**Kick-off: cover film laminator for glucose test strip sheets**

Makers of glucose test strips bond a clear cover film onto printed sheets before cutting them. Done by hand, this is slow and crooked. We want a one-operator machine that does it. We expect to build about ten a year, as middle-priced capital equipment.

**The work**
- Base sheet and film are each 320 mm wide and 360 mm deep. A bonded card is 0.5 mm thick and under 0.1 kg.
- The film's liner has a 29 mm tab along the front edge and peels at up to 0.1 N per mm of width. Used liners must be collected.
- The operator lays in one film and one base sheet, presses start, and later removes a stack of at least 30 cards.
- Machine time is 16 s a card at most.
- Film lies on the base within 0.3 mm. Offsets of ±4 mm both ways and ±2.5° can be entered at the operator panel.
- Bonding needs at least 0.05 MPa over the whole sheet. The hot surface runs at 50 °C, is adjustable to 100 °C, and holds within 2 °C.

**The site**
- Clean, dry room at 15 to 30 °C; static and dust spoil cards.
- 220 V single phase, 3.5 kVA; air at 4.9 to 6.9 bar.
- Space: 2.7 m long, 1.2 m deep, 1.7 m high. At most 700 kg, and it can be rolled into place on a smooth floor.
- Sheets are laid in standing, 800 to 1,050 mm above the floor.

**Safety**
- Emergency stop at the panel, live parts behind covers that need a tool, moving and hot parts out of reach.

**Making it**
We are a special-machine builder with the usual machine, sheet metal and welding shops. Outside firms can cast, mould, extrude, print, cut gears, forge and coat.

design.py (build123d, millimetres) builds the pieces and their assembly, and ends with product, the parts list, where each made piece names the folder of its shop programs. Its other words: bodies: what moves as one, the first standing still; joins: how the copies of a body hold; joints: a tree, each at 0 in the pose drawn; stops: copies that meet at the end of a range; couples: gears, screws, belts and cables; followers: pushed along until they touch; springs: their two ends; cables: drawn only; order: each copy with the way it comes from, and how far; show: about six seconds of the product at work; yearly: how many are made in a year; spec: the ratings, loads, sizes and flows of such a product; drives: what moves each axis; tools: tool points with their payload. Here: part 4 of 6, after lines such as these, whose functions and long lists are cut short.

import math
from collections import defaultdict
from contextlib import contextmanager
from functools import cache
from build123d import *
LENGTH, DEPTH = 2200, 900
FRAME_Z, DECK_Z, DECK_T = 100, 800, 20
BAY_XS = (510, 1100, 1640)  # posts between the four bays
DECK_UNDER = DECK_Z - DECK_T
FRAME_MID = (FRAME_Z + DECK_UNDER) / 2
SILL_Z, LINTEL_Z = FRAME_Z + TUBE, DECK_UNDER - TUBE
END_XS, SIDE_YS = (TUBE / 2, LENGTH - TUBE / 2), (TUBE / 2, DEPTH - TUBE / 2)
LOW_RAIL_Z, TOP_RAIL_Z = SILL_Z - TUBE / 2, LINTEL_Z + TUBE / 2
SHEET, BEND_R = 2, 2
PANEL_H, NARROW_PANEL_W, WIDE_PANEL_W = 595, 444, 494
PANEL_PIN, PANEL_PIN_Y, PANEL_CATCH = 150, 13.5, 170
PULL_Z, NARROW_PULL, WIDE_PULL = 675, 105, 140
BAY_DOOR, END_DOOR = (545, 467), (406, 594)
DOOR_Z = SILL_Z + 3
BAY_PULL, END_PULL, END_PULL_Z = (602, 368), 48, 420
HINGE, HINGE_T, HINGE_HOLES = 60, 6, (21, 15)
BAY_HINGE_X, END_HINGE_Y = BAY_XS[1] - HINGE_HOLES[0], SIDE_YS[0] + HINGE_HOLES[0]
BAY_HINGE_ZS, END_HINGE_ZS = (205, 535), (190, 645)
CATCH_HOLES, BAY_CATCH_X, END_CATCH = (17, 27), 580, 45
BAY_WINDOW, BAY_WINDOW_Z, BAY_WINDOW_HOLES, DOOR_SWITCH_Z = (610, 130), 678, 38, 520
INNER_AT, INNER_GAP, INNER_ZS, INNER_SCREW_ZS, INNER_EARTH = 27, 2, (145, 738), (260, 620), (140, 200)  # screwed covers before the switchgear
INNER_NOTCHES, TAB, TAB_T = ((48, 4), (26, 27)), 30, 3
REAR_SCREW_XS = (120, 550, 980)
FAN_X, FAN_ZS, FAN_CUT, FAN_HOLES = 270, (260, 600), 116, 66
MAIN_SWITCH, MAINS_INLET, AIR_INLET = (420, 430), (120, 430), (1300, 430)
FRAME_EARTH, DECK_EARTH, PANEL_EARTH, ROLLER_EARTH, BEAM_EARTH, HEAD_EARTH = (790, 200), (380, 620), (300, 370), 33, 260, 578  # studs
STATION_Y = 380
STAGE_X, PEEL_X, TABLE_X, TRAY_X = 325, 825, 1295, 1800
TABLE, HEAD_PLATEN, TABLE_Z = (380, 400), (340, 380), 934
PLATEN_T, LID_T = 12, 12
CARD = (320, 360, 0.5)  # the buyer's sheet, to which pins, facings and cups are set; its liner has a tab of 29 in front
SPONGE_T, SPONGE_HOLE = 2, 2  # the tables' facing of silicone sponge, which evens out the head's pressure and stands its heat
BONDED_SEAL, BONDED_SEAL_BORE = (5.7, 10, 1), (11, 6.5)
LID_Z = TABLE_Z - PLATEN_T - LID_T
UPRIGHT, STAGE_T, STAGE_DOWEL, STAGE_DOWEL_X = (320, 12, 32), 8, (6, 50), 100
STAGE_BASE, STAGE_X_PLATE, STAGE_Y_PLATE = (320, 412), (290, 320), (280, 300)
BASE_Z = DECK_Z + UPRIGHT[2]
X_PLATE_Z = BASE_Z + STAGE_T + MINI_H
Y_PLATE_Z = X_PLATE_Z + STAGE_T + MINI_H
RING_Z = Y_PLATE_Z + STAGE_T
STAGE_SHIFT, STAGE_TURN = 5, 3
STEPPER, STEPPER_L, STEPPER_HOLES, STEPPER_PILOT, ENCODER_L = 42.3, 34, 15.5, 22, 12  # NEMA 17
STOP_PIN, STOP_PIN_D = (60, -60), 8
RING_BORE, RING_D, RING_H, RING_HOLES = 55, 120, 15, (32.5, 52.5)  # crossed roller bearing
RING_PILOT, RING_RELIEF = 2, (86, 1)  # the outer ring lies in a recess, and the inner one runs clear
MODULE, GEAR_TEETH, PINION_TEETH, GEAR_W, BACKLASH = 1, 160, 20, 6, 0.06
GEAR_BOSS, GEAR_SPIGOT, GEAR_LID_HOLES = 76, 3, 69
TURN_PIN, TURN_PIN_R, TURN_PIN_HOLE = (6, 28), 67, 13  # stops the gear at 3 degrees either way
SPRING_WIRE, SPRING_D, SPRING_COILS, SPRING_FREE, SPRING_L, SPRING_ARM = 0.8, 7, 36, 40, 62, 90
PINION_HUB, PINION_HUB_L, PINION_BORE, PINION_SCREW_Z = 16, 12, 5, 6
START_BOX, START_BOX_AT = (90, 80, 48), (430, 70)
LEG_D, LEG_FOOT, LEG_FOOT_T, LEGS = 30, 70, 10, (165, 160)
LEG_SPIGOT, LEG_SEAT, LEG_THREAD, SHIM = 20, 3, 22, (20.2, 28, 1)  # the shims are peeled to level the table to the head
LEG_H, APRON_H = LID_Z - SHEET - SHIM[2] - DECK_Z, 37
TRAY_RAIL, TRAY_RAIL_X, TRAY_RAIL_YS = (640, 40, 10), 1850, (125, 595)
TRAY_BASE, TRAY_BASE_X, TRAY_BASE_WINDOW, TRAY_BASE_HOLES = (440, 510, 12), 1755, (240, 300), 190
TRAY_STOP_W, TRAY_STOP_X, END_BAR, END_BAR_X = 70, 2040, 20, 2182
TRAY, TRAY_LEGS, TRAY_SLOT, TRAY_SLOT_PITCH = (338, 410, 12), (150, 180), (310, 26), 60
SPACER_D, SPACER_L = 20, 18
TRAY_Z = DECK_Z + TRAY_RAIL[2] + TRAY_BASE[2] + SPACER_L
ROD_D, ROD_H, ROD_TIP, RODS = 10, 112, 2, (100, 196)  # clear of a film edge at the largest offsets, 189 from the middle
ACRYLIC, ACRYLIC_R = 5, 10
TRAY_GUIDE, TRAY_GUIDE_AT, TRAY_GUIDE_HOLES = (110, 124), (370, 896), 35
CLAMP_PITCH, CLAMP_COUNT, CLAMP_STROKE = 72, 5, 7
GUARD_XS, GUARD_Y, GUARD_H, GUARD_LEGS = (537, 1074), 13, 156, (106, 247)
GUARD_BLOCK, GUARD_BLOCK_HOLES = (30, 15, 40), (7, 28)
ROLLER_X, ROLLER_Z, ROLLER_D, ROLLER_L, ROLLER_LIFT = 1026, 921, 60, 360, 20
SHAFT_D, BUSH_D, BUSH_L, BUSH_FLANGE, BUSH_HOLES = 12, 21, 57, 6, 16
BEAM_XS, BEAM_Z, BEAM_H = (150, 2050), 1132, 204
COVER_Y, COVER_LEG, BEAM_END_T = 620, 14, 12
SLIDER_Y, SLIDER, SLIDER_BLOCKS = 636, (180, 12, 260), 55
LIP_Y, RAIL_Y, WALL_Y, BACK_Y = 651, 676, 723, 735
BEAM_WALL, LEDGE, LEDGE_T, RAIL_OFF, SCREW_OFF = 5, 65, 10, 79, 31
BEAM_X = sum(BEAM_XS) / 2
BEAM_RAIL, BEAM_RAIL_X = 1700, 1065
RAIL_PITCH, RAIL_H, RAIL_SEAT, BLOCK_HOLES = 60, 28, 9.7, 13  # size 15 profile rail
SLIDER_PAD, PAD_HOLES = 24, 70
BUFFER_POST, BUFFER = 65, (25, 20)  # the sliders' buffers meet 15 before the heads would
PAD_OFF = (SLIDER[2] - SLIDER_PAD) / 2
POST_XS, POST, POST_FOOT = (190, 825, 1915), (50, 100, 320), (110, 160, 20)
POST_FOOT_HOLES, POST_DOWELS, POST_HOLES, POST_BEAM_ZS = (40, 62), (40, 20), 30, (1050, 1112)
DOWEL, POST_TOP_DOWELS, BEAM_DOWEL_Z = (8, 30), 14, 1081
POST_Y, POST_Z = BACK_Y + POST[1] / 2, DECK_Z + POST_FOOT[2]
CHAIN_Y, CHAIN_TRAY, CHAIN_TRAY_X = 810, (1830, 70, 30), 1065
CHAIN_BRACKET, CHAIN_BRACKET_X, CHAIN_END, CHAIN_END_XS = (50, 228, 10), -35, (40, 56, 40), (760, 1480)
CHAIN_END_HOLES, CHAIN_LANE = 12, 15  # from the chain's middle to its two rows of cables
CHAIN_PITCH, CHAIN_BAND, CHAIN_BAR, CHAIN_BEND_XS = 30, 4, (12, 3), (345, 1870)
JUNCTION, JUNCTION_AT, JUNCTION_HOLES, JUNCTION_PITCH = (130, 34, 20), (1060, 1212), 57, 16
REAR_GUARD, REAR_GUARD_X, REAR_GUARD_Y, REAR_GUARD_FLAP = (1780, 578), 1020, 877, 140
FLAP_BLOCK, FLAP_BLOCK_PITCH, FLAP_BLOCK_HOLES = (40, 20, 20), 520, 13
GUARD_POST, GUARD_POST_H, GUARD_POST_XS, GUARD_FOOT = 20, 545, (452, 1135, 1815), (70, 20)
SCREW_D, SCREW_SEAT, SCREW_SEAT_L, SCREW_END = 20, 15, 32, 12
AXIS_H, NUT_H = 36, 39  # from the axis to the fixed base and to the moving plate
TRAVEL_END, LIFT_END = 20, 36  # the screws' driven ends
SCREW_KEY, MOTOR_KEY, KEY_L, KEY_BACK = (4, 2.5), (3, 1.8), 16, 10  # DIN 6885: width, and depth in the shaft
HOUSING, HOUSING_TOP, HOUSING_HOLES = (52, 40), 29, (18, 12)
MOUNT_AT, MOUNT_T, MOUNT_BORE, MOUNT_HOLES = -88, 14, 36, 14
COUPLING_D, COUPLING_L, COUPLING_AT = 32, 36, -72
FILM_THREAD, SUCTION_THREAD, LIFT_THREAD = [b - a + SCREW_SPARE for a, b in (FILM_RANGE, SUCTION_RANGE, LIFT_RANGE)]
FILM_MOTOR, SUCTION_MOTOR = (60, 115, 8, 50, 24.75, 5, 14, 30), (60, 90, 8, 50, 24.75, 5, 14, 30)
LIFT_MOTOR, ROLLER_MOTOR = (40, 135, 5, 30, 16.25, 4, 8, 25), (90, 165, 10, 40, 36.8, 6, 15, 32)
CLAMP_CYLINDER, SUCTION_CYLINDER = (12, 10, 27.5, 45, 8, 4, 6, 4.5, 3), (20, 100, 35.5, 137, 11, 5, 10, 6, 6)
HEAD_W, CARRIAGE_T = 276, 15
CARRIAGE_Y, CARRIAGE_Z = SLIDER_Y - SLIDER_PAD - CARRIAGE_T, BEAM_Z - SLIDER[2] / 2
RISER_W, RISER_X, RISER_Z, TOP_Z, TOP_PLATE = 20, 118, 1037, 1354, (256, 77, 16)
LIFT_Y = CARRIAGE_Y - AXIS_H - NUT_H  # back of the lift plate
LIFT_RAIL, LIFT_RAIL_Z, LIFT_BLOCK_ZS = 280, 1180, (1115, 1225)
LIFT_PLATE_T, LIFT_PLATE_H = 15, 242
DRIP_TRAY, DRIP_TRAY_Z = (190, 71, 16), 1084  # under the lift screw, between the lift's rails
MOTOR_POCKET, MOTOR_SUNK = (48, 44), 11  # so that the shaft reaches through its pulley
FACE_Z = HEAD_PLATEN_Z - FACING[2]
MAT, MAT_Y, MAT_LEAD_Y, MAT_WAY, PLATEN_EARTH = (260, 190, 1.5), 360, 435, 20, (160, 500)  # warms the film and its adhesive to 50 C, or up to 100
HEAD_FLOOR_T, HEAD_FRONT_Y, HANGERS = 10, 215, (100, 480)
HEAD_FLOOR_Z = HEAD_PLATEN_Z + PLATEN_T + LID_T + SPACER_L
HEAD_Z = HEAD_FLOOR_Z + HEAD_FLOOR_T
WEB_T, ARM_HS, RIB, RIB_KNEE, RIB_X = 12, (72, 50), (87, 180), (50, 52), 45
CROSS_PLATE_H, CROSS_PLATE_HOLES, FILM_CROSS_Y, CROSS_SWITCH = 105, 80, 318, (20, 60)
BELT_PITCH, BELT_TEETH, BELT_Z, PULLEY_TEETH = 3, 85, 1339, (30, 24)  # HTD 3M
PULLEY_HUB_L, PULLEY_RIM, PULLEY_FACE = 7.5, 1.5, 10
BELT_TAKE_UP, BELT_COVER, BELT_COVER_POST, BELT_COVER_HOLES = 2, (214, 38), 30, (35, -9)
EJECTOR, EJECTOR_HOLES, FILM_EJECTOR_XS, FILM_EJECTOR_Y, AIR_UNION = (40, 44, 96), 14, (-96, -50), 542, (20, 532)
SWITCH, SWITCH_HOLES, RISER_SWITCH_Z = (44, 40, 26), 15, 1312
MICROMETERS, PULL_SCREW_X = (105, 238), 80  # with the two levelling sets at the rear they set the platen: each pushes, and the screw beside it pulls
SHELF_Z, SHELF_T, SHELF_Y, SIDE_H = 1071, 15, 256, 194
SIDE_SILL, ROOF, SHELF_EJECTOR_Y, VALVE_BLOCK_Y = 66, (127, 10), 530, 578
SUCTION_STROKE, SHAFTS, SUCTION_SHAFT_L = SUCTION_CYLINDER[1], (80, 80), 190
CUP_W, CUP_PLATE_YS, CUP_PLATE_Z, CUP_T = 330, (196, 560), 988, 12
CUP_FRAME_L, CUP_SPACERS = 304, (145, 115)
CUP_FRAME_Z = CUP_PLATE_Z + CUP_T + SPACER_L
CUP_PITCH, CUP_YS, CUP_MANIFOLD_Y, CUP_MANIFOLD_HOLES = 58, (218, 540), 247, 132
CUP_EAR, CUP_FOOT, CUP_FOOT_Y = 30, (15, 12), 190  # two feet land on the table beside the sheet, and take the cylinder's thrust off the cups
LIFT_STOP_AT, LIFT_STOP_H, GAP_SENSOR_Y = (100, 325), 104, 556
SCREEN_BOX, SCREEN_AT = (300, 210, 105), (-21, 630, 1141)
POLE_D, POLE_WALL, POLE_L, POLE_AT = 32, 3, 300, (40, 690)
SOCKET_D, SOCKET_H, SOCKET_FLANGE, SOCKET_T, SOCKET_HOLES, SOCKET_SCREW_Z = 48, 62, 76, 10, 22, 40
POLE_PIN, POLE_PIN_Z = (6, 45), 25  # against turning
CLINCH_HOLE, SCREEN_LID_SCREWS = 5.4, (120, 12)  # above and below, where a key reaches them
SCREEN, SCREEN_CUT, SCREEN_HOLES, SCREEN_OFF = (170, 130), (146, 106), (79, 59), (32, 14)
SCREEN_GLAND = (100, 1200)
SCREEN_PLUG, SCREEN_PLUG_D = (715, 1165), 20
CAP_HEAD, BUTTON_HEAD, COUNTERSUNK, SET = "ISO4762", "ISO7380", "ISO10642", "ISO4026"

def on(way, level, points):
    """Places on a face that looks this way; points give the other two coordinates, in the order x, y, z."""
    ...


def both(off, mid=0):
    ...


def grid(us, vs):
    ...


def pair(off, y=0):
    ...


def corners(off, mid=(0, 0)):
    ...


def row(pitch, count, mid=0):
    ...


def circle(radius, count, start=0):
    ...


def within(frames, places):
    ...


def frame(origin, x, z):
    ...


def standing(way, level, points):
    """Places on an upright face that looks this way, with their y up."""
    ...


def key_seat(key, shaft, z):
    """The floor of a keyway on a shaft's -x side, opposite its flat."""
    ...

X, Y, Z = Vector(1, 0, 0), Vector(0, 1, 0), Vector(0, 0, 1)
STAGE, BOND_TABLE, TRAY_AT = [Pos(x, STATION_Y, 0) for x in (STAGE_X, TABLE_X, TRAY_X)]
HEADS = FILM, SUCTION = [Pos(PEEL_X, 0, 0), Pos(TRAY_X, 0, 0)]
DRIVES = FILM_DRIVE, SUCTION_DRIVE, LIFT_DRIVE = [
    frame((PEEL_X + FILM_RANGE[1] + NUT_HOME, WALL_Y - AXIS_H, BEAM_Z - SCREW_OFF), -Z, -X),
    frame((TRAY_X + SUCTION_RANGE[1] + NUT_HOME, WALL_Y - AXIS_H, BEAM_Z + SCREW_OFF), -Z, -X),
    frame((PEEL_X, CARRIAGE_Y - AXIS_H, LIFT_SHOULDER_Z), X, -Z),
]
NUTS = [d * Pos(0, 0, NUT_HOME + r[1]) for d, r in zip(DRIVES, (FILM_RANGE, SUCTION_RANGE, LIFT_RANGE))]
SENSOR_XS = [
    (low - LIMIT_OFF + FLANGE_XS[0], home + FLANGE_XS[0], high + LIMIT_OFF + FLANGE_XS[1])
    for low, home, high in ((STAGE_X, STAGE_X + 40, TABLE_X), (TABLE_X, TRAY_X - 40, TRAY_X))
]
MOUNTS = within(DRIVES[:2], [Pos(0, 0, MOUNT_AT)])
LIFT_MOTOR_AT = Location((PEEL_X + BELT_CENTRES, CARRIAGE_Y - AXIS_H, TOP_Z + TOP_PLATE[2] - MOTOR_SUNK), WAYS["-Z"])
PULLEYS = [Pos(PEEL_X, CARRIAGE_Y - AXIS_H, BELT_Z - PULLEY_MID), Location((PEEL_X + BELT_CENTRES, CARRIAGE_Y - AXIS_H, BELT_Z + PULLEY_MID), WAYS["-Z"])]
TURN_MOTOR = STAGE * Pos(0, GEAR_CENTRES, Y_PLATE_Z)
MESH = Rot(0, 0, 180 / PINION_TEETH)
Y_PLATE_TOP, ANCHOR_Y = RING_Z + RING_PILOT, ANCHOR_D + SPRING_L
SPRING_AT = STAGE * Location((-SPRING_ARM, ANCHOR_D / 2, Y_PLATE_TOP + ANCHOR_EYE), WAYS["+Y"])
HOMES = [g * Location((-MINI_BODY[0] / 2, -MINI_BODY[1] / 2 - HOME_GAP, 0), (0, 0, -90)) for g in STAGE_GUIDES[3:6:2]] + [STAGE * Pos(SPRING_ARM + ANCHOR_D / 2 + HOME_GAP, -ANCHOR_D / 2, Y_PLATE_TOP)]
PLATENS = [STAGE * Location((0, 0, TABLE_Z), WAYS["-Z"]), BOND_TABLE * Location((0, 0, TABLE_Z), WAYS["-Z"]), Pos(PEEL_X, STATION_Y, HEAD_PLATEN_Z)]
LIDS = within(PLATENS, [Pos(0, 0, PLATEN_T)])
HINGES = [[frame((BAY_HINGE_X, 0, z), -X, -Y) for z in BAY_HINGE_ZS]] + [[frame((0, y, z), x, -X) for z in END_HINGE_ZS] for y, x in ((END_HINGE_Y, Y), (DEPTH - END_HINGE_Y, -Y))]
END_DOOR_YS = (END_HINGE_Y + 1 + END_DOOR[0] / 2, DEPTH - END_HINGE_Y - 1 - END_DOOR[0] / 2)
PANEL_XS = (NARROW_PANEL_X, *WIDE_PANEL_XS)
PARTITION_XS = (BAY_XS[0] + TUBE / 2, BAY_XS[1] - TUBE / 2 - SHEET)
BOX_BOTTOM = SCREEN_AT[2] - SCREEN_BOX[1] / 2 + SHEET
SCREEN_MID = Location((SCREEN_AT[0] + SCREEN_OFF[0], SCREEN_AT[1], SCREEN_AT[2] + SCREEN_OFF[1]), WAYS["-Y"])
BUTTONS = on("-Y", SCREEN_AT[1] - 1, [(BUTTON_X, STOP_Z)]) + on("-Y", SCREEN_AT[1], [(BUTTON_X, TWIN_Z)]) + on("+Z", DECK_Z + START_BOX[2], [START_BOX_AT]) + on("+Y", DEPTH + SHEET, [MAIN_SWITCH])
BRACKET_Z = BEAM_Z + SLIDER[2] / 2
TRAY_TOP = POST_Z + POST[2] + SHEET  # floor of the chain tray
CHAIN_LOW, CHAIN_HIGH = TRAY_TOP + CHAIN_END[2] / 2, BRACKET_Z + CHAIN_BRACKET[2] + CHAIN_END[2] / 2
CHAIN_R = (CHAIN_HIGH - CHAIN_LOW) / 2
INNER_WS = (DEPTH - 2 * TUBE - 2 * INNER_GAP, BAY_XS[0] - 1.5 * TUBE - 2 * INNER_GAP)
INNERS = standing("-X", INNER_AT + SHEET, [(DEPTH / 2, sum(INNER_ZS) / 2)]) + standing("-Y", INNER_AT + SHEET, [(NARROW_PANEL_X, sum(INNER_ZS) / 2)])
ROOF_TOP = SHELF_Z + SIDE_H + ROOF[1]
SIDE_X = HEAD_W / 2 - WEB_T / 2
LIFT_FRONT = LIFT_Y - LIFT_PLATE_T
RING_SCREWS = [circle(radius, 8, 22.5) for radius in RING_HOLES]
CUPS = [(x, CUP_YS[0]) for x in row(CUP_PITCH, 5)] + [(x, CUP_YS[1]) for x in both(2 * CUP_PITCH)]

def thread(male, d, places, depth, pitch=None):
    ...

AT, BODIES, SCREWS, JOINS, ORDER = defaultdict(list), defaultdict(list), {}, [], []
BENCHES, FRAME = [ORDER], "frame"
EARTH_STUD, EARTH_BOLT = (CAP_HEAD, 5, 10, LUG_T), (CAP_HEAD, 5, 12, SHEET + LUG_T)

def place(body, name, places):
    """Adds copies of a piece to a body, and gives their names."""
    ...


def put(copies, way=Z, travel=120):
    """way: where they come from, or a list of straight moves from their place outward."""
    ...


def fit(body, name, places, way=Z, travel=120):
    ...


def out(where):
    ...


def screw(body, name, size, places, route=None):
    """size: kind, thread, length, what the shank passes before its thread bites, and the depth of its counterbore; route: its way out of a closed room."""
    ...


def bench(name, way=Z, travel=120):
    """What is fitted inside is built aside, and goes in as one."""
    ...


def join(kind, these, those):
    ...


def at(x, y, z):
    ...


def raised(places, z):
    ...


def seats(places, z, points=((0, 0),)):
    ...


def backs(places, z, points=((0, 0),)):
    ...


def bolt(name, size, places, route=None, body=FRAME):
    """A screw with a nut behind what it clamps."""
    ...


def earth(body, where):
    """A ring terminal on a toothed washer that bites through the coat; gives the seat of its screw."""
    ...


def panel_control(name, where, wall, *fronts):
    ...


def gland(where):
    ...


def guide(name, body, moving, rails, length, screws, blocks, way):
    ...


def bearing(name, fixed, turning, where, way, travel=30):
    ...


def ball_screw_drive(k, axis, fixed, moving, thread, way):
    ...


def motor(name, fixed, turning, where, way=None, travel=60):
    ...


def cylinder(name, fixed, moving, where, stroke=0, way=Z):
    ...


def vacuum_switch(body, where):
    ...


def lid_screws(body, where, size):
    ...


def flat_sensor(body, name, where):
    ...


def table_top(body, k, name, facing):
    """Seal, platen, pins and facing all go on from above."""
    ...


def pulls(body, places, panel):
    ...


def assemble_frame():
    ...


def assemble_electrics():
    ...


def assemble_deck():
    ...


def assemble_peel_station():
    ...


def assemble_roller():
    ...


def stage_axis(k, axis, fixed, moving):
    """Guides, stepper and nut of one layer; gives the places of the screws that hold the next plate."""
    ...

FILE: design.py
def assemble_stage():
    ys, ring, table = both(STAGE_BASE[1] / 2 - UPRIGHT[1] / 2), raised([STAGE], RING_Z), "stage table"
    join("press", fit(FRAME, "Stage dowel", seats([STAGE], BASE_Z + STAGE_T - STAGE_DOWEL[1], grid(both(STAGE_DOWEL_X), ys))), ["Deck-1"])
    fit(FRAME, "Stage upright", seats([STAGE], DECK_Z, grid([0], ys)))
    with bench("stage", Z, 200):
        fit(FRAME, "Stage base", raised([STAGE], BASE_Z))
        blocks, nut = stage_axis(0, "x", FRAME, "stage x")
        layer = fit("stage x", "Stage X plate", raised([STAGE], X_PLATE_Z))
        screw("stage x", "X block screw", (CAP_HEAD, 3, 12, STAGE_T), blocks)
        screw("stage x", "X nut bracket screw", (CAP_HEAD, 3, 16, STAGE_T), nut)
        join("press", fit("stage x", "Stop pin", backs([STAGE], X_PLATE_Z + STAGE_T, [STOP_PIN]), Z, 40), layer)
        blocks, nut = stage_axis(1, "y", "stage x", "stage y")
        with bench("stage y plate"):
            layer = fit("stage y", "Stage Y plate", raised([STAGE], Y_PLATE_Z))
            put(place("stage y", "Turn stepper", [TURN_MOTOR]) + place("pinion", "Turn stepper rotor", [TURN_MOTOR * MESH]), -Z, 40)
            screw("stage y", "Turn motor screw", (CAP_HEAD, 3, 12, STAGE_T, RING_PILOT), seats([TURN_MOTOR], STAGE_T, corners((STEPPER_HOLES, STEPPER_HOLES))))
            pinion = raised([TURN_MOTOR * MESH], RING_Z + RING_H - Y_PLATE_Z - PINION_HUB_L)
            fit("pinion", "Stage pinion", pinion, Z, 30)
            screw("pinion", "Pinion screw", (SET, 3, 6, 0), within(pinion, on("+X", PINION_HUB / 2, [(0, PINION_SCREW_Z)])))
        screw("stage y", "Y block screw", (CAP_HEAD, 3, 12, STAGE_T, RING_PILOT), blocks)
        screw("stage y", "Y nut bracket screw", (CAP_HEAD, 3, 16, STAGE_T, RING_PILOT), nut)
        join("press", fit("stage y", "Stop pin", backs([STAGE], RING_Z, [(-STOP_PIN[0], STOP_PIN[1])]), Z, 40), layer)
        join("press", fit("stage y", "Turn pin", seats([STAGE], Y_PLATE_Z, [(0, -TURN_PIN_R)]), Z, 40), layer)
        fit("stage y", "Spring anchor", [STAGE * Location((-SPRING_ARM, ANCHOR_Y, Y_PLATE_TOP), (0, 0, 90))], Z, 20)
        flat_sensor("stage y", "Home sensor", HOMES[2])
        bearing("Slewing", "stage y", table, ring, Z)
        screw("stage y", "Ring screw", (CAP_HEAD, 5, 16, 9.6), seats(ring, 9.6, RING_SCREWS[1]))
        fit(table, "Stage gear", raised(ring, RING_H), Z, 30)
        screw(table, "Gear screw", (COUNTERSUNK, 5, 16, GEAR_W + 1), seats([STAGE], LID_Z, RING_SCREWS[0]))
    screw(FRAME, "Stage screw", (CAP_HEAD, 5, 55, UPRIGHT[2] + STAGE_T), seats([STAGE], BASE_Z + STAGE_T, grid(both(UPRIGHT[0] / 2 - 30), ys)))
    with bench("stage lid"):
        fit(table, "Stage lid", LIDS[:1])
        fit(table, "Vacuum port", raised(LIDS[:1], LID_T), -Z, 20)
        fit(table, "Spring anchor", within(backs([STAGE], LID_Z, pair(SPRING_ARM)), [Rot(0, 0, 90)]), -Z, 20)
    sealed = seats([STAGE], LID_Z + LID_T - BONDED_SEAL_BORE[1], circle(GEAR_LID_HOLES, 4, 45))
    fit(table, "Bonded seal", sealed, Z, 20)
    screw(table, "Stage lid screw", (CAP_HEAD, 5, 12, LID_T - BONDED_SEAL_BORE[1] + BONDED_SEAL[2]), raised(sealed, BONDED_SEAL[2]))
    fit("stage y", "Turn spring", [SPRING_AT], -X, 120)
    table_top(table, 0, "Film table", "Film table facing")
    with bench("start box"):
        fit(FRAME, "Start box", at(*START_BOX_AT, DECK_Z))
        panel_control("Start button", BUTTONS[2], 4, ("Start cap", 0))
    screw(FRAME, "Start box screw", (CAP_HEAD, 5, 30, DECK_T), backs(at(*START_BOX_AT, 0), DECK_UNDER, pair(36)), [Z * -80, Y * -DEPTH])


def assemble_table_and_tray():
    fit(FRAME, "Table leg", seats([BOND_TABLE], DECK_Z, corners(LEGS)))
    screw(FRAME, "Table leg screw", (CAP_HEAD, 8, 35, DECK_T - LEG_SEAT + 0.5), backs([BOND_TABLE], DECK_UNDER, corners(LEGS)), [Z * -100, X * 60, Y * -DEPTH])
    fit(FRAME, "Leg shim", seats([BOND_TABLE], DECK_Z + LEG_H, corners(LEGS)), Z, 20)
    fit(FRAME, "Apron", backs([BOND_TABLE], LID_Z))
    with bench("table lid"):
        fit(FRAME, "Table lid", LIDS[1:2])
        fit(FRAME, "Vacuum port", raised(LIDS[1:2], LID_T), -Z, 20)
    screw(FRAME, "Table lid screw", (COUNTERSUNK, 8, 25, LID_T - LEG_SEAT + 0.5), seats([BOND_TABLE], LID_Z + LID_T, corners(LEGS)))
    table_top(FRAME, 1, "Bonding table", "Bonding table facing")
    middle, rail_top, base_top = sum(TRAY_RAIL_YS) / 2, DECK_Z + TRAY_RAIL[2], TRAY_Z - SPACER_L
    fit(FRAME, "Tray rail", on("+Z", DECK_Z, grid([TRAY_RAIL_X], TRAY_RAIL_YS)))
    screw(FRAME, "Tray rail screw", (COUNTERSUNK, 6, 25, TRAY_RAIL[2]), on("+Z", rail_top, grid(row(TRAY_RAIL[0] / 2 - 15, 3, TRAY_RAIL_X), TRAY_RAIL_YS)))
    fit(FRAME, "Tray base", at(TRAY_BASE_X, middle, rail_top))
    fit(FRAME, "Tray stop", at(TRAY_STOP_X, middle, rail_top))
    screw(FRAME, "Tray base screw", (CAP_HEAD, 6, 20, TRAY_BASE[2]), on("+Z", base_top, grid([*both(TRAY_BASE_HOLES, TRAY_BASE_X), TRAY_STOP_X], TRAY_RAIL_YS)))
    fit(FRAME, "End bar", at(END_BAR_X, middle, DECK_Z))
    screw(FRAME, "End bar screw", (CAP_HEAD, 6, 30, END_BAR - 6.5, 6.5), on("+Z", DECK_Z + END_BAR - 6.5, grid([END_BAR_X], row(210, 3, middle))))
    fit(FRAME, "Spacer", seats([TRAY_AT], base_top, corners(TRAY_LEGS)))
    with bench("tray"):
        fit(FRAME, "Tray", raised([TRAY_AT], TRAY_Z))
        fit(FRAME, "Tray rod", seats([TRAY_AT], TRAY_Z + TRAY[2], corners(RODS)))
        screw(FRAME, "Rod screw", (CAP_HEAD, 5, 25, TRAY[2]), backs([TRAY_AT], TRAY_Z, corners(RODS)))
        for way, x in zip(("-X", "+X"), both(TRAY[0] / 2, TRAY_X)):
            side = standing(way, x, [TRAY_GUIDE_AT])
            fit(FRAME, "Tray guide", side, out(side[0]), 20)
            screw(FRAME, "Tray guide screw", (BUTTON_HEAD, 4, 16, ACRYLIC), seats(side, ACRYLIC, grid(both(TRAY_GUIDE_HOLES), [TRAY_Z + TRAY[2] / 2 - TRAY_GUIDE_AT[1]])))
    screw(FRAME, "Tray screw", (CAP_HEAD, 6, 35, SPACER_L + TRAY[2] - 6.5, 6.5), seats([TRAY_AT], TRAY_Z + TRAY[2] - 6.5, corners(TRAY_LEGS)))


def assemble_beam():
    carriages, feet, wall = ("film carriage", "suction carriage"), on("+Z", DECK_Z, grid(POST_XS, [POST_Y])), BACK_Y - WALL_Y
    join("press", fit(FRAME, "Post dowel", seats(feet, -15, corners(POST_DOWELS)[::3])), ["Deck-1"])
    for k, foot in enumerate(feet):
        with bench(f"post {k + 1}"):
            base = fit(FRAME, "Post foot", [foot])
            join("press", fit(FRAME, "Foot dowel", seats([foot], POST_FOOT[2] - DOWEL[1] / 2, pair(POST_TOP_DOWELS)), Z, 30), base)
            fit(FRAME, "Beam post", raised([foot], POST_FOOT[2]))
            screw(FRAME, "Post screw", (CAP_HEAD, 10, 30, POST_FOOT[2] - 11, 11), backs([foot], 11, grid([0], both(POST_HOLES))))
    screw(FRAME, "Post foot screw", (CAP_HEAD, 10, 35, POST_FOOT[2]), seats(feet, POST_FOOT[2], corners(POST_FOOT_HOLES)))
    with bench("beam", [Y * -25, Z * 300]):
        beam = fit(FRAME, "Beam", at(BEAM_X, BACK_Y, BEAM_Z))
        join("press", fit(FRAME, "Beam dowel", on("+Y", WALL_Y, grid(POST_XS[::2], [BEAM_DOWEL_Z])), Y, 30), beam)  # it hangs on them while it is screwed on
        rail_zs = both(RAIL_OFF, BEAM_Z)
        blocks = [[on("-Y", RAIL_Y, grid([x], rail_zs)) for x in both(SLIDER_BLOCKS, head.position.X)] for head in HEADS]
        guide("Beam rail", FRAME, carriages, on("-Y", RAIL_Y, grid([BEAM_RAIL_X], rail_zs)), BEAM_RAIL, "Beam rail screw", blocks, X)
        for k, (axis, thread, size) in enumerate((("film", FILM_THREAD, FILM_MOTOR), ("suction", SUCTION_THREAD, SUCTION_MOTOR))):
            shaft = ball_screw_drive(k, axis, FRAME, carriages[k], thread, -Y)
            coupling = fit(axis + " screw", "Coupling", raised([DRIVES[k]], COUPLING_AT), [X * 25, -Y * 120])
            with bench(axis + " servo", [X * 25, -Y * 120]):
                fit(FRAME, "Motor mount", [MOUNTS[k]])
                join("clamp", shaft + motor(axis.capitalize() + " servo", FRAME, axis + " screw", [MOUNTS[k]]), coupling)
                screw(FRAME, "Servo screw", (CAP_HEAD, 5, 20, size[2]), backs([MOUNTS[k]], -size[2], corners([size[4]] * 2)))
            screw(FRAME, "Mount screw", (CAP_HEAD, 5, 20, wall), within([MOUNTS[k]], on("-Y", -AXIS_H - wall, grid(both(MOUNT_HOLES), [MOUNT_T / 2]))))
            fit(FRAME, "Axis sensor", on("+Y", BACK_Y, grid(SENSOR_XS[k], [DRIVES[k].position.Z])), Y, 30)
            slider = [HEADS[k] * Location((0, SLIDER_Y, BEAM_Z), (0, 180 * k, 0))]
            post = within(slider, on("+X", SLIDER[0] / 2, [(SLIDER[1] / 2, 0)]))
            with bench(axis + " slider", -Y):
                fit(carriages[k], "Slider", slider)
                fit(carriages[k], "Buffer post", post, out(post[0]), 20)
                fit(carriages[k], "Head buffer", raised(post, BUFFER_POST), out(post[0]), 20)
            screw(carriages[k], "Slider block screw", (CAP_HEAD, 4, 16, SLIDER[1]), seats(sum(blocks[k], []), RAIL_H + SLIDER[1], corners((BLOCK_HOLES, BLOCK_HOLES))))
            screw(carriages[k], "Slider nut screw", (CAP_HEAD, 5, 20, SLIDER[1]), within([NUTS[k]], on("+Y", NUT_H + SLIDER[1], corners(HOUSING_HOLES))))
        end_holes = grid([WALL_Y + wall / 2], both(55, BEAM_Z)) + grid([RAIL_Y + LEDGE_T / 2], rail_zs)
        for way, x, side in (("-X", BEAM_XS[0] - BEAM_END_T, -X), ("+X", BEAM_XS[1], X)):
            fit(FRAME, "Beam end", at(x, BACK_Y, BEAM_Z), side, 30)
            screw(FRAME, "Beam end screw", (CAP_HEAD, 5, 25, BEAM_END_T), on(way, x + BEAM_END_T * (way == "+X"), end_holes))
        fit(FRAME, "Beam cover", standing("+Y", COVER_Y, [(BEAM_X, BEAM_Z)]), -Y)
        screw(FRAME, "Cover screw", (BUTTON_HEAD, 4, 10, SHEET), on("-Y", COVER_Y, corners((BEAM_XS[1] - BEAM_X + BEAM_END_T / 2, 60), (BEAM_X, BEAM_Z))))
        screw(FRAME, "Earth stud", EARTH_STUD, earth(FRAME, on("-Z", BEAM_Z - BEAM_H / 2, [(BEAM_EARTH, WALL_Y + wall / 2)])))
        box = on("+Y", BACK_Y, [JUNCTION_AT])
        fit(FRAME, "Junction box", box, Y, 30)
        screw(FRAME, "Beam junction screw", (CAP_HEAD, 4, 30, JUNCTION[2]), seats(box, JUNCTION[2], pair(JUNCTION_HOLES)))
    screw(FRAME, "Beam screw", (CAP_HEAD, 8, 60, 49, POST[1] - 49), on("+Y", BACK_Y + 49, grid([x for post in POST_XS for x in both(12, post)], POST_BEAM_ZS)))
    fit(FRAME, "Chain tray", at(CHAIN_TRAY_X, CHAIN_Y, TRAY_TOP - SHEET))
    screw(FRAME, "Chain tray screw", (BUTTON_HEAD, 5, 12, SHEET), on("+Z", TRAY_TOP, grid(POST_XS, [CHAIN_Y])))
    bolt("Chain end bolt", (CAP_HEAD, 5, 50, CHAIN_END[2] + SHEET), chain_end(FRAME, on("+Z", TRAY_TOP, grid(CHAIN_END_XS, [CHAIN_Y]))))


def chain_end(body, places):
    fit(body, "Chain end", places, Z, 60)
    return seats(places, CHAIN_END[2], pair(CHAIN_END_HOLES))


@contextmanager
def hung(head, body):
    """A head is built on the bench, and bolted to its slider through two pads."""
    pad_y, pad_zs = SLIDER_Y - SLIDER_PAD / 2, both(PAD_OFF, BEAM_Z)[::-1]
    for z in pad_zs:
        fit(body, "Slider pad", within([head], at(0, pad_y, z)), -Y)
    with bench(body, Z, 500):
        yield
    screw(body, "Carriage screw", (CAP_HEAD, 8, 50, SLIDER[1] + SLIDER_PAD), within([head], on("+Y", SLIDER_Y + SLIDER[1], grid(both(PAD_HOLES), pad_zs))))
    with bench(body + " bracket"):
        fit(body, "Chain bracket", within([head], at(CHAIN_BRACKET_X, SLIDER_Y - SLIDER_PAD + CHAIN_BRACKET[1] / 2, BRACKET_Z)))
        screw(body, "Chain end screw", (CAP_HEAD, 5, 50, CHAIN_END[2]), chain_end(body, seats([head], BRACKET_Z + CHAIN_BRACKET[2], [(CHAIN_BRACKET_X, CHAIN_Y)])))
    screw(body, "Chain bracket screw", (CAP_HEAD, 5, 20, CHAIN_BRACKET[2]), seats([head], BRACKET_Z + CHAIN_BRACKET[2], grid(both(14, CHAIN_BRACKET_X), [pad_y])))


def cross_plate(body, head, y, z):
    with bench(body + " cross plate"):
        fit(body, "Cross plate", within([head], at(0, y, z)))
        vacuum_switch(body, within([head], on("-Y", y, [(CROSS_SWITCH[0], z + CROSS_SWITCH[1])])))
    return grid(both(CROSS_PLATE_HOLES), [y + WEB_T / 2])


def assemble_film_head():
    body, lift, xs = "film carriage", "film platen", both(RISER_X, PEEL_X)
    with hung(FILM, body):
        fit(body, "Film carriage", at(PEEL_X, CARRIAGE_Y, CARRIAGE_Z))
        fit(body, "Riser", on("+Z", RISER_Z, grid(xs, [CARRIAGE_Y])), -Y)
        screw(body, "Riser screw", (CAP_HEAD, 6, 25, CARRIAGE_T), on("+Y", CARRIAGE_Y + CARRIAGE_T, grid(xs, row(105, 3, LIFT_RAIL_Z - 10))))
        rails, *blocks = [[frame((x, LIFT_Y + RAIL_H, z), Z, -Y) for x in xs] for z in (LIFT_RAIL_Z, *LIFT_BLOCK_ZS)]
        guide("Lift rail", body, [lift], rails, LIFT_RAIL, "Lift rail screw", [blocks], Z)
        ball_screw_drive(2, "lift", body, lift, LIFT_THREAD, -Y)
        fit(body, "Drip tray", at(PEEL_X, CARRIAGE_Y - DRIP_TRAY[1] / 2, DRIP_TRAY_Z), -Y)
        screw(body, "Drip tray screw", (BUTTON_HEAD, 4, 10, SHEET), on("-Y", CARRIAGE_Y - SHEET, grid(both(60, PEEL_X), [DRIP_TRAY_Z + 10])))
        fit("lift screw", "Screw key", [LIFT_DRIVE * key_seat(SCREW_KEY, SCREW_END, KEY_BACK - SCREW_SEAT_L - LIFT_END)], -X, 10)
        fit("lift screw", "Screw pulley", PULLEYS[:1], Z, 30)
        screw("lift screw", "Pulley screw", (SET, 4, 4, 0), within(PULLEYS[:1], on("+X", SCREW_END / 2 + 3.5, [(0, PULLEY_HUB_L / 2)])))
        vacuum_switch(body, on("-X", xs[0] - RISER_W / 2, [((CARRIAGE_Y + LIFT_Y + RAIL_H) / 2, RISER_SWITCH_Z)]))
        top, middle = TOP_Z + TOP_PLATE[2], CARRIAGE_Y - TOP_PLATE[1] / 2
        covers = [Location((PEEL_X, y, TOP_Z - BELT_COVER_POST - SHEET), (0, 0, turn)) for y, turn in zip(both((TOP_PLATE[1] - BELT_COVER[1]) / 2, middle), (0, 180))]
        with bench("top plate"):
            fit(body, "Top plate", at(PEEL_X, middle, TOP_Z))
            with bench("lift servo", Z, 50):
                motor("Lift servo", body, "lift rotor", [LIFT_MOTOR_AT])
                fit("lift rotor", "Motor key", [LIFT_MOTOR_AT * key_seat(MOTOR_KEY, LIFT_MOTOR[6], LIFT_MOTOR[7] - KEY_BACK)], -X, 10)
                fit("lift rotor", "Motor pulley", PULLEYS[1:], -Z, 30)
                screw("lift rotor", "Pulley screw", (SET, 4, 4, 0), within(PULLEYS[1:], on("+X", LIFT_MOTOR[6] / 2 + 3.5, [(0, PULLEY_HUB_L / 2)])))
            bolt("Lift servo screw", (CAP_HEAD, 4, 16, LIFT_MOTOR[2] + TOP_PLATE[2] - MOTOR_SUNK), backs([LIFT_MOTOR_AT], -LIFT_MOTOR[2], corners([LIFT_MOTOR[4]] * 2)[::3]), body=body)
            units = within(seats([FILM], top, grid(FILM_EJECTOR_XS, [FILM_EJECTOR_Y])), [Rot(0, 0, 180)])
            fit(body, "Ejector", units)
            screw(body, "Film ejector screw", (CAP_HEAD, 4, 25, TOP_PLATE[2]), backs(units, -TOP_PLATE[2], grid([0], both(EJECTOR_HOLES))))
            fit(body, "Air union", seats([FILM], top, [AIR_UNION]), Z, 20)
            screw(body, "Earth stud", EARTH_STUD, earth(body, [Location((PEEL_X, HEAD_EARTH, top), (0, 0, -90))]))
            fit(body, "Cover post", backs(covers, SHEET + BELT_COVER_POST, pair(*BELT_COVER_HOLES)), -Z, 20)
        screw(body, "Top plate screw", (CAP_HEAD, 6, 20, TOP_PLATE[2] - 6.5, 6.5), on("+Z", top - 6.5, grid(xs, (CARRIAGE_Y - 25, CARRIAGE_Y - 8))))
        BENCHES[-1].append({"put": place(body, "Belt", at(PEEL_X, CARRIAGE_Y - AXIS_H, BELT_Z)), "in_place": "wound"})  # endless: slipped over the pulleys with the motor slack
        for cover, way in zip(covers, (-Y, Y)):
            fit(body, "Belt cover", [cover], way, 50)
        screw(body, "Belt cover screw", (BUTTON_HEAD, 4, 8, SHEET), backs(covers, 0, pair(*BELT_COVER_HOLES)))
        floor_screw = (CAP_HEAD, 6, 20, HEAD_FLOOR_T)
        with bench("lift plate", -Y):
            fit(lift, "Lift plate", at(PEEL_X, LIFT_Y, HEAD_Z))
            fit(lift, "Head rib", seats([FILM], HEAD_Z, grid(both(RIB_X), [LIFT_FRONT])), -Y)
            screw(lift, "Rib screw", (CAP_HEAD, 6, 20, LIFT_PLATE_T - 6.5, 6.5), on("+Y", LIFT_Y - 6.5, grid(both(RIB_X, PEEL_X), both(50, HEAD_Z + RIB[1] / 2))))
            fit(lift, "Head floor", at(PEEL_X, STATION_Y, HEAD_FLOOR_Z), -Z)
            screw(lift, "Floor screw", floor_screw, backs([FILM], HEAD_FLOOR_Z, grid(row(90, 3), [LIFT_Y - LIFT_PLATE_T / 2]) + corners((RIB_X, 25), (0, LIFT_FRONT - RIB[0] / 2))))
        screw(lift, "Lift block screw", (CAP_HEAD, 4, 12, 8, LIFT_PLATE_T - 8), seats(sum(blocks, []), RAIL_H + 8, corners((BLOCK_HOLES, BLOCK_HOLES))))
        screw(lift, "Lift nut screw", (CAP_HEAD, 5, 16, 8, LIFT_PLATE_T - 8), within(NUTS[2:], on("+Y", NUT_H + 8, corners(HOUSING_HOLES))))
        fit(lift, "Head arm", seats([FILM], HEAD_Z, grid(both(SIDE_X), [LIFT_FRONT])))
        holes = cross_plate(lift, FILM, FILM_CROSS_Y, HEAD_Z)
        screw(lift, "Floor screw", floor_screw, backs([FILM], HEAD_FLOOR_Z, holes + grid(both(SIDE_X), row(120, 3, (HEAD_FRONT_Y + LIFT_FRONT) / 2))))
        fit(lift, "Micrometer head", seats([FILM], HEAD_Z, pair(*MICROMETERS)))
        fit(lift, "Levelling set", seats([FILM], HEAD_FLOOR_Z - SPACER_L, pair(*HANGERS)), -Z)
        with bench("head platen", -Z):
            face, back = fit(lift, "Head platen", PLATENS[2:]), raised(LIDS[2:], LID_T)
            join("glue", fit(lift, "Head facing", at(PEEL_X, STATION_Y, FACE_Z), -Z, 20), face)  # epoxy for 150 C
            fit(lift, "Seal", LIDS[2:], Z, 20)
            cover = fit(lift, "Head lid", LIDS[2:])
            lid_screws(lift, back[0], HEAD_PLATEN)
            join("glue", fit(lift, "Heater mat", seats(back, 0, [(0, MAT_Y - STATION_Y)]), Z, 20), cover)
            fit(lift, "Vacuum port", back, Z, 20)
            screw(lift, "Earth stud", EARTH_STUD, earth(lift, [back[0] * Location((PLATEN_EARTH[0], PLATEN_EARTH[1] - STATION_Y), (0, 0, 90))]))
        screw(lift, "Hanger screw", (CAP_HEAD, 5, 35, HEAD_FLOOR_T + SPACER_L), seats([FILM], HEAD_Z, pair(*HANGERS) + pair(PULL_SCREW_X, MICROMETERS[1])))


def assemble_suction_head():
    body, cups, top, station = "suction carriage", "cup plate", SHELF_Z + SHELF_T, [TRAY_AT]
    with hung(SUCTION, body):
        fit(body, "Shelf", raised(station, SHELF_Z))
        bushes = backs(station, SHELF_Z, corners(SHAFTS))
        fit(body, "Ball bush", bushes, -Z)
        screw(body, "Shelf bush screw", (CAP_HEAD, 4, 16, BUSH_FLANGE), seats(bushes, BUSH_FLANGE, pair(BUSH_HOLES)))
        fit(body, "Lift stop", seats([SUCTION], top, [LIFT_STOP_AT]))
        cylinder("Suction cylinder", body, cups, backs(station, top + SUCTION_CYLINDER[3]))
        screw(body, "Suction cylinder screw", (CAP_HEAD, 5, 25, SHELF_T), backs(station, SHELF_Z, corners([SUCTION_CYLINDER[4]] * 2)))
        unit = seats([SUCTION], top, [(0, SHELF_EJECTOR_Y)])
        fit(body, "Ejector", unit)
        screw(body, "Shelf ejector screw", (CAP_HEAD, 4, 25, SHELF_T), backs(unit, -SHELF_T, grid([0], both(EJECTOR_HOLES))))
        screw(body, "Shelf plate screw", (CAP_HEAD, 6, 25, SHELF_T), backs([SUCTION], SHELF_Z, cross_plate(body, SUCTION, SHELF_Y + 4, top)))
        for way, x in zip(("-X", "+X"), both(1)):
            fit(body, "Side plate", at(TRAY_X + x * SIDE_X, CARRIAGE_Y, SHELF_Z), X * x, 30)
            screw(body, "Shelf screw", (BUTTON_HEAD, 6, 25, WEB_T), on(way, TRAY_X + x * HEAD_W / 2, grid(row(140, 3, (SHELF_Y + CARRIAGE_Y) / 2), [SHELF_Z + SHELF_T / 2])))
        fit(body, "Suction carriage", at(TRAY_X, CARRIAGE_Y, CARRIAGE_Z), Y, 30)
        screw(body, "Side plate screw", (CAP_HEAD, 6, 25, CARRIAGE_T), on("+Y", CARRIAGE_Y + CARRIAGE_T, grid(both(SIDE_X, TRAY_X), row(70, 3, SHELF_Z + SIDE_H / 2))))
        roof = at(TRAY_X, CARRIAGE_Y - ROOF[0] / 2, SHELF_Z + SIDE_H)
        fit(body, "Roof", roof)
        screw(body, "Roof screw", (CAP_HEAD, 6, 20, ROOF[1]), seats(roof, ROOF[1], corners((SIDE_X, 40))))
        valve = at(TRAY_X, VALVE_BLOCK_Y, ROOF_TOP)
        fit(body, "Head valve block", valve)
        screw(body, "Roof junction screw", (CAP_HEAD, 4, 30, JUNCTION[2]), seats(valve, JUNCTION[2], pair(JUNCTION_HOLES)))
        flat_sensor(body, "Gap sensor", Pos(TRAY_X - HEAD_W / 2, GAP_SENSOR_Y, ROOF_TOP))
        frame_top, stems = CUP_FRAME_Z + CUP_T, seats([SUCTION], CUP_PLATE_Z + CUP_T, CUPS)
        fit(cups, "Floating joint", raised(station, frame_top), -Z, 40)
        with bench("cup frame", -Z, SUCTION_SHAFT_L):
            fit(cups, "Cup frame", raised(station, CUP_FRAME_Z))
            fit(cups, "Suction shaft", seats(station, frame_top, corners(SHAFTS)), Z, 20)
            screw(cups, "Shaft screw", (CAP_HEAD, 6, 25, CUP_T), backs(station, CUP_FRAME_Z, corners(SHAFTS)))
            manifold = at(TRAY_X, CUP_MANIFOLD_Y, frame_top)
            fit(cups, "Cup manifold", manifold)
            screw(cups, "Cup manifold screw", (CAP_HEAD, 4, 30, 20), seats(manifold, 20, pair(CUP_MANIFOLD_HOLES)))
            fit(cups, "Spacer", seats(station, CUP_PLATE_Z + CUP_T, corners(CUP_SPACERS)), -Z, 30)
            fit(cups, "Cup plate", at(TRAY_X, sum(CUP_PLATE_YS) / 2, CUP_PLATE_Z), -Z, 30)
            screw(cups, "Cup plate screw", (CAP_HEAD, 6, 40, CUP_T + SPACER_L), seats(station, frame_top, corners(CUP_SPACERS)))
            stem_copies = fit(cups, "Cup stem", stems, Z, 60)
            join("press", fit(cups, "Cup", stems, -Z, 20), stem_copies)
            fit(cups, "Cup foot", backs(station, CUP_PLATE_Z, grid([0], both(CUP_FOOT_Y))), -Z, 20)
        screw(cups, "Joint screw", (CAP_HEAD, 6, 25, CUP_T), backs(station, CUP_FRAME_Z))


def socket(where, route=None):
    fit(FRAME, "Pole socket", where, route or Z)
    holes = seats(where, SOCKET_T, corners((SOCKET_HOLES, SOCKET_HOLES)))
    if route:
        bolt("Socket bolt", (CAP_HEAD, 5, 20, SOCKET_T + SHEET), holes, route)
    else:
        screw(FRAME, "Socket screw", (CAP_HEAD, 5, 20, SOCKET_T), holes)
    return where


def lock_pole(where):
    """The pin keeps the pole from turning, and the set screw takes up its play."""
    pin = fit(FRAME, "Pole pin", within(where, on("+Y", -POLE_PIN[1] / 2, [(0, POLE_PIN_Z)])), -Y, 60)
    join("press", pin, [f"Pole socket-{AT['Pole socket'].index(where[0]) + 1}"])
    screw(FRAME, "Pole screw", (SET, 8, 8, 0), within(where, on("-Y", -SOCKET_D / 2, [(0, SOCKET_SCREW_Z)])))


def assemble_screen():
    x, y, z = SCREEN_AT
    low = socket(at(*POLE_AT, DECK_Z))
    sides = [on(way, side, grid(both(SCREEN_LID_SCREWS[0], x), [y + SCREEN_LID_SCREWS[1]])) for way, side in zip(("-Z", "+Z"), both(SCREEN_BOX[1] / 2, z))]
    with bench("screen", Z, 500):
        box = fit(FRAME, "Screen box", on("-Y", y + SCREEN_BOX[2], [(x, z)]))
        join("snap", fit(FRAME, "Hole plug", on("-X", x - SCREEN_BOX[0] / 2, [SCREEN_PLUG]), -X, 20), box)
        high = socket(at(*POLE_AT, BOX_BOTTOM), [Z * 80, Y * -120])
        fit(FRAME, "Pole", at(*POLE_AT, DECK_Z), -Z)
        lock_pole(high)
        gland(on("+Y", y + SCREEN_BOX[2], [SCREEN_GLAND])[0])
        with bench("screen lid", -Y):
            front = fit(FRAME, "Screen lid", standing("+Y", y, [(x, z)]))
            for side in sides:
                join("press", fit(FRAME, "Clinch nut", backs(side, -2 * SHEET), -out(side[0]), 10), front)  # clinched: the sheet flows into the nut's knurl and undercut
            case, glass = place(FRAME, "Touch screen", [SCREEN_MID]), place(FRAME, "Screen glass", [SCREEN_MID])
            put(case + glass, -Y, 60)
            join("glue", glass, case)  # bonded in by the panel's maker
            screw(FRAME, "Touch screen screw", (CAP_HEAD, 3, 6, SHEET), backs([SCREEN_MID], -SHEET, corners(SCREEN_HOLES)))
            fit(FRAME, "Stop plate", raised(BUTTONS[:1], -1), -Y, 20)
            panel_control("Stop button", BUTTONS[0], SHEET + 1, ("Stop head", 0))
            panel_control("Twin button", BUTTONS[1], SHEET, ("On cap", 16), ("Lamp cap", 0), ("Off cap", -16))
        screw(FRAME, "Screen lid screw", (BUTTON_HEAD, 4, 8, SHEET), sum(sides, []))
    lock_pole(low)


def assemble_chains():
    for k, (axis, way) in enumerate((("film", X), ("suction", -X))):
        where = [frame(Vector(CHAIN_BEND_XS[k], CHAIN_Y, CHAIN_LOW + CHAIN_R) + way * CHAIN_R, way, way.cross(Z))]
        runs = place(FRAME, f"Lower {axis} chain", where) + place(axis + " carriage", f"Upper {axis} chain", where)
        BENCHES[-1].append({"put": runs, "in_place": "threaded"})

def assemble_guards():
    fit(FRAME, "Bay window", on("-Y", 0, [(sum(BAY_XS[:2]) / 2, BAY_WINDOW_Z)]), -Y)
    screw(FRAME, "Window screw", (BUTTON_HEAD, 4, 12, ACRYLIC), on("-Y", -ACRYLIC, grid(BAY_XS[:2], both(BAY_WINDOW_HOLES, BAY_WINDOW_Z))))
    middle, (along, up) = sum(GUARD_XS) / 2, GUARD_BLOCK_HOLES
    blocks = on("+Z", DECK_Z, grid(row(148, 4, middle), [GUARD_Y + ACRYLIC]))
    fit(FRAME, "Guard block", blocks, Z, 200)
    screw(FRAME, "Guard block screw", (CAP_HEAD, 5, 50, GUARD_BLOCK[2]), seats(blocks, GUARD_BLOCK[2], [(-along, GUARD_BLOCK[1] / 2)]))
    fit(FRAME, "Centre guard", standing("+Y", GUARD_Y, [(middle, DECK_Z + 2 + GUARD_H / 2)]), -Y, 300)
    screw(FRAME, "Centre guard screw", (BUTTON_HEAD, 5, 16, ACRYLIC), within(blocks, on("-Y", -ACRYLIC, [(along, up)])))
    feet = on("+Z", DECK_Z, grid(GUARD_POST_XS, [REAR_GUARD_Y + GUARD_POST / 2]))
    with bench("rear guard", Y, 200):
        fit(FRAME, "Rear guard", on("-Y", REAR_GUARD_Y, [(REAR_GUARD_X, DECK_Z + ACRYLIC + REAR_GUARD[1] / 2)]))
        fit(FRAME, "Guard post", raised(feet, GUARD_FOOT[1]), Y, 30)
        screw(FRAME, "Rear guard screw", (BUTTON_HEAD, 5, 20, ACRYLIC), on("-Y", REAR_GUARD_Y - ACRYLIC, grid(GUARD_POST_XS, row(240, 3, DECK_Z + 300))))
        fit(FRAME, "Guard foot", feet, -Z, 30)
        screw(FRAME, "Guard post screw", (COUNTERSUNK, 6, 30, GUARD_FOOT[1]), backs(feet, 0))
        top, flap_screw = DECK_Z + ACRYLIC + REAR_GUARD[1], (BUTTON_HEAD, 4, 12, ACRYLIC)
        holders = on("+Z", top, grid(row(FLAP_BLOCK_PITCH, 4, REAR_GUARD_X), [REAR_GUARD_Y - ACRYLIC - FLAP_BLOCK[1] / 2]))
        fit(FRAME, "Flap block", holders, -Y, 30)
        screw(FRAME, "Flap screw", flap_screw, within(holders, on("+Y", FLAP_BLOCK[1] / 2 + ACRYLIC, [(0, -FLAP_BLOCK[2] / 2)])))
        fit(FRAME, "Guard flap", at(REAR_GUARD_X, REAR_GUARD_Y - REAR_GUARD_FLAP / 2, top), Z, 30)
        screw(FRAME, "Flap screw", flap_screw, seats(holders, ACRYLIC, pair(FLAP_BLOCK_HOLES)))
    screw(FRAME, "Guard foot screw", (CAP_HEAD, 6, 30, GUARD_FOOT[1]), seats(feet, GUARD_FOOT[1], pair(GUARD_FOOT[0] / 2 - 10)))


def assemble_panels():
    for name, x in zip(("Left rear panel", "Right rear panel"), both(LENGTH / 4, LENGTH / 2)):
        with bench(name.lower(), Y):
            fit(FRAME, name, on("+Y", DEPTH, [(x, FRAME_MID)]))
            gland(on("+Y", DEPTH + SHEET, [MAINS_INLET if x < LENGTH / 2 else AIR_INLET])[0])
            if x < LENGTH / 2:
                vents = on("+Y", DEPTH + SHEET, grid([FAN_X], FAN_ZS))
                fit(FRAME, "Filter fan", vents[:1], Y)
                fit(FRAME, "Outlet filter", vents[1:], Y)
                bolt("Fan screw", (BUTTON_HEAD, 4, 16, 8 + SHEET), seats(vents, 8, corners((FAN_HOLES, FAN_HOLES))))
                panel_control("Main switch", BUTTONS[3], SHEET, ("Main switch knob", 0))
                bolt("Earth screw", EARTH_BOLT, earth(FRAME, standing("-Y", DEPTH, [PANEL_EARTH])))
    screw(FRAME, "Rear panel screw", (BUTTON_HEAD, 5, 10, SHEET), on("+Y", DEPTH + SHEET, grid([*REAR_SCREW_XS, *(LENGTH - x for x in REAR_SCREW_XS)], (LOW_RAIL_Z, TOP_RAIL_Z))))
    fit(FRAME, "End panel", on("+X", LENGTH, [(DEPTH / 2, FRAME_MID)]), X)
    screw(FRAME, "End panel screw", (BUTTON_HEAD, 5, 10, SHEET), on("+X", LENGTH + SHEET, grid(SIDE_YS, [z for hinge in END_HINGE_ZS for z in both(HINGE_HOLES[1], hinge)])))
    catches = [Location((x, SHEET, LINTEL_Z), (0, 180, 0)) for panel in PANEL_XS for x in both(PANEL_CATCH, panel)] + at(BAY_CATCH_X, SHEET, SILL_Z)
    catches += [Pos(SHEET, y, LINTEL_Z) * Rot(0, 0, -90) * Rot(0, 180, 0) for y in both(END_CATCH, DEPTH / 2)]
    magnets = []
    for where in catches:
        route = [out(where) * 45, out(where * Rot(90, 0, 0)) * 80]
        magnets += fit(FRAME, "Catch", [where], route)
        screw(FRAME, "Catch screw", (BUTTON_HEAD, 4, 8, 3), seats([where], 3, grid(both(CATCH_HOLES[0]), [CATCH_HOLES[1]])), route)
    switch, route = frame((PARTITION_XS[0], SHEET, DOOR_SWITCH_Z), -Z, X), [X * 45, Y * -80]
    fit(FRAME, "Door switch", [switch], route)
    screw(FRAME, "Door switch screw", (BUTTON_HEAD, 4, 8, 3), seats([switch], 3, grid(both(CATCH_HOLES[0]), [CATCH_HOLES[1]])), route)
    for name, where, wide in zip(("End inner cover", "Front inner cover"), INNERS, INNER_WS):
        with bench(name.lower(), out(where), 80):
            fit(FRAME, name, [where])
            bolt("Earth screw", EARTH_BOLT, earth(FRAME, backs([where], 0, [(-INNER_EARTH[0], INNER_EARTH[1] - where.position.Z)])))
        screw(FRAME, "Inner cover screw", (BUTTON_HEAD, 5, 10, SHEET), seats([where], SHEET, grid(both(wide / 2 + INNER_GAP - TAB / 2), [z - where.position.Z for z in INNER_SCREW_ZS])))
    screw(FRAME, "Panel pin", (CAP_HEAD, 4, 8, 0), on("+Z", SILL_Z, grid([x for panel in PANEL_XS for x in both(PANEL_PIN, panel)], [PANEL_PIN_Y])))
    for k, (name, x, off) in enumerate(zip(("Narrow panel", "Wide panel", "Wide panel"), PANEL_XS, (NARROW_PULL, WIDE_PULL, WIDE_PULL))):
        with bench(f"front panel {k + 1}", [Z * 4.5, -Y * 60]):
            panel = fit(FRAME, name, standing("+Y", 0, [(x, SILL_Z + PANEL_H / 2)]))
            pulls(FRAME, on("-Y", 0, grid(both(off, x), [PULL_Z])), panel)
        join("magnet", magnets[2 * k : 2 * k + 2], panel)
    leaves = standing("+Y", 0, [(BAY_HINGE_X - 1 - BAY_DOOR[0] / 2, DOOR_Z + BAY_DOOR[1] / 2)]) + standing("+X", 0, grid(END_DOOR_YS, [DOOR_Z + END_DOOR[1] / 2]))
    grips = [frame((BAY_PULL[0], 0, BAY_PULL[1]), Z, -Y)] + [frame((0, y, END_PULL_Z), Z, -X) for y in both(END_PULL, DEPTH / 2)]
    for name, leaf, grip, hinges in zip(DOORS, leaves, grips, HINGES):
        body = name.lower()
        with bench(body, -out(leaf), 60):
            pulls(body, [grip], fit(body, name, [leaf]))
            put(place(FRAME, "Hinge leaf", hinges) + place(body, "Door leaf", hinges), -out(leaf), 20)
            bolt("Door hinge screw", (COUNTERSUNK, 5, 16, HINGE_T + SHEET), seats(hinges, HINGE_T, grid([HINGE_HOLES[0]], both(HINGE_HOLES[1]))), body=body)
        screw(FRAME, "Post hinge screw", (COUNTERSUNK, 5, 12, HINGE_T), seats(hinges, HINGE_T, grid([-HINGE_HOLES[0]], both(HINGE_HOLES[1]))))


DOORS = ("Bay door", "Front end door", "Rear end door")
assemble_frame()
assemble_electrics()
assemble_deck()
assemble_peel_station()
assemble_roller()
assemble_stage()
assemble_table_and_tray()
assemble_beam()
assemble_film_head()
assemble_suction_head()
assemble_chains()
assemble_screen()
assemble_guards()
assemble_panels()


ALUMINIUM, TUBE_STEEL, SHEET_STEEL = "aluminium 6061-T6", "mild steel S235", "steel DC01"
CREAM, BRIGHT, BLUE = "#d4d3c0 paint", "aluminium", "clear #2b36b5 plastic"


def made(material, finish, *names):
    return {name: {"folder": name.lower().replace(" ", "_"), "material": material, "finish": finish} for name in names}


def bought(name, material, finish, grams, threads=(), **more):
    return {"bought": name, "material": material, "finish": finish, "grams": grams, **({"threads": threads} if threads else {}), **more}


def unit(name, *parts):
    """parts: piece, material, finish, grams and threads of each part of one bought unit."""
    return {piece: bought(name, *rest) for piece, *rest in parts}


def slide(name, on_body, moves, where, axis, span):
    return {"name": name, "type": "slide", "on": on_body, "moves": moves, "at": list(where), "axis": list(axis), "range": list(span)}


def hinge(name, on_body, moves, where, axis, span=None, **more):
    return {"name": name, "type": "hinge", "on": on_body, "moves": moves, "at": list(where), "axis": list(axis), **({"range": list(span)} if span else {}), **more}


def stops(joint, span, low, high=None):
    return [{"joint": joint, "at": end, "between": list(pieces)} for end, pieces in zip(span, (low, high or low))]


def drive(joint, fixed, moving, rated, peak, speed, brake=False):
    return {"joint": joint, "by": [fixed, moving], "rated": rated, "peak": peak, "speed": speed, "brake": brake}


def lead_screw(axis, joint, lead, screw_copy, nut_copy):
    return {"follows": axis + " screw", "drive": joint, "ratio": -360 / lead, "between": [screw_copy, nut_copy], "unit": True}


STEEL, BLACK, GREY, DARK = "steel", "black plastic", "#b9bab4 plastic", "blackened steel"
HERE = [Pos()]
SEAT_THREAD = thread(True, SCREW_SEAT, at(0, 0, -16), SCREW_SEAT_L - 16, 1)
BUTTON_THREAD = thread(True, 22, HERE, 14, 1.5)
STEPPER_THREADS = thread(False, 3, on("+Z", 0, corners((STEPPER_HOLES, STEPPER_HOLES))), 5)
ON_TABLE, AT_CLAMPS, PEELED, AT_ROLLER = TABLE_Z + SPONGE_T + CARD[2] - FACE_Z, -18, 23, 1  # film lift
NIP = FACE_Z + AT_ROLLER - CARD[2] - ROLLER_Z - ROLLER_D / 2  # short of the ram's stroke, so that it presses: 300 N at 4.9 bar
ROLL_END, ROLL_START = both(CARD[0] / 2, ROLLER_X - PEEL_X)
STAGE_SPAN, CLAMP_SPAN, JAW_NAMES = both(STAGE_SHIFT), (-CLAMP_STROKE, 0), range(1, CLAMP_COUNT + 1)

PIECES = {
    **made(TUBE_STEEL, CREAM, "Corner post", "Bay post", "Window post", "Hinge post", "Front lintel", "Front sill", "Rear rail", "Cross rail", "Deck rail", "End lintel", "Foot pad", "Cover tab"),
    **made(TUBE_STEEL, "#4a4644 paint", "Bin guide"),
    **made(SHEET_STEEL, "#4a4644 paint", "Floor", "Partition", "Liner bin"),
    **made(SHEET_STEEL, CREAM, "Narrow panel", "Wide panel", *DOORS, "End panel", "Left rear panel", "Right rear panel"),
    **made(SHEET_STEEL, "#bdbcb4 paint", "Screen box", "Screen lid", "Ejector box"),
    **made(SHEET_STEEL, "zinc steel", "Back plate", "End inner cover", "Front inner cover"),
    **made(SHEET_STEEL, "black paint", "Belt cover"),
    **made("aluminium 5052-H32", BRIGHT, "Beam cover", "Chain tray", "Apron", "Roller hood", "Drip tray"),
    **made("aluminium 6063-T6", BRIGHT, "Beam", "Pole"),
    **made(ALUMINIUM, BRIGHT, "Deck", "Post foot", "Beam post", "Beam end", "Slider", "Slider pad", "Fixed block", "Bearing cap", "End block", "Nut housing", "Motor mount", "Chain bracket", "Guard foot", "Guard post"),
    **made(ALUMINIUM, BRIGHT, "Film carriage", "Riser", "Top plate", "Lift plate", "Head floor", "Head arm", "Head rib", "Cross plate", "Spacer", "Head platen", "Head lid"),
    **made(ALUMINIUM, BRIGHT, "Suction carriage", "Side plate", "Shelf", "Roof", "Cup frame", "Cup plate"),
    **made(ALUMINIUM, BRIGHT, "Stage upright", "Stage base", "Stage X plate", "Stage Y plate", "Stepper bracket", "Nut bracket", "Stage lid", "Start box", "Table leg", "Table lid"),
    **made(ALUMINIUM, BRIGHT, "Tray rail", "Tray base", "End bar", "Tray", "Peel wall", "Peel bar", "Peel carriage", "Clamp bar", "Anvil", "Jaw", "Guard block", "Switch stand", "Cradle", "Roller block", "Roller mount"),
    **made(ALUMINIUM, "#222224 anodised aluminium", "Tray stop", "Pole socket", "Flap block"),
    **{name: {"folder": "table_platen", "material": ALUMINIUM, "finish": BRIGHT} for name in ("Film table", "Bonding table")},
    "Film table facing": {"folder": "table_facing", "material": "foam", "finish": "#d3d2a2 rubber"},
    "Bonding table facing": {"folder": "table_facing", "material": "foam", "finish": "#ecece6 rubber"},
    **made("steel C45", DARK, "Stage gear", "Stage pinion"),
    **made("stainless steel 304", "stainless steel", "Tray rod", "Roller tube", "Heater journal", "Drive journal"),
    **made("acrylic", BLUE, "Rear guard", "Guard flap", "Centre guard", "Wall guard", "Tray guide"),
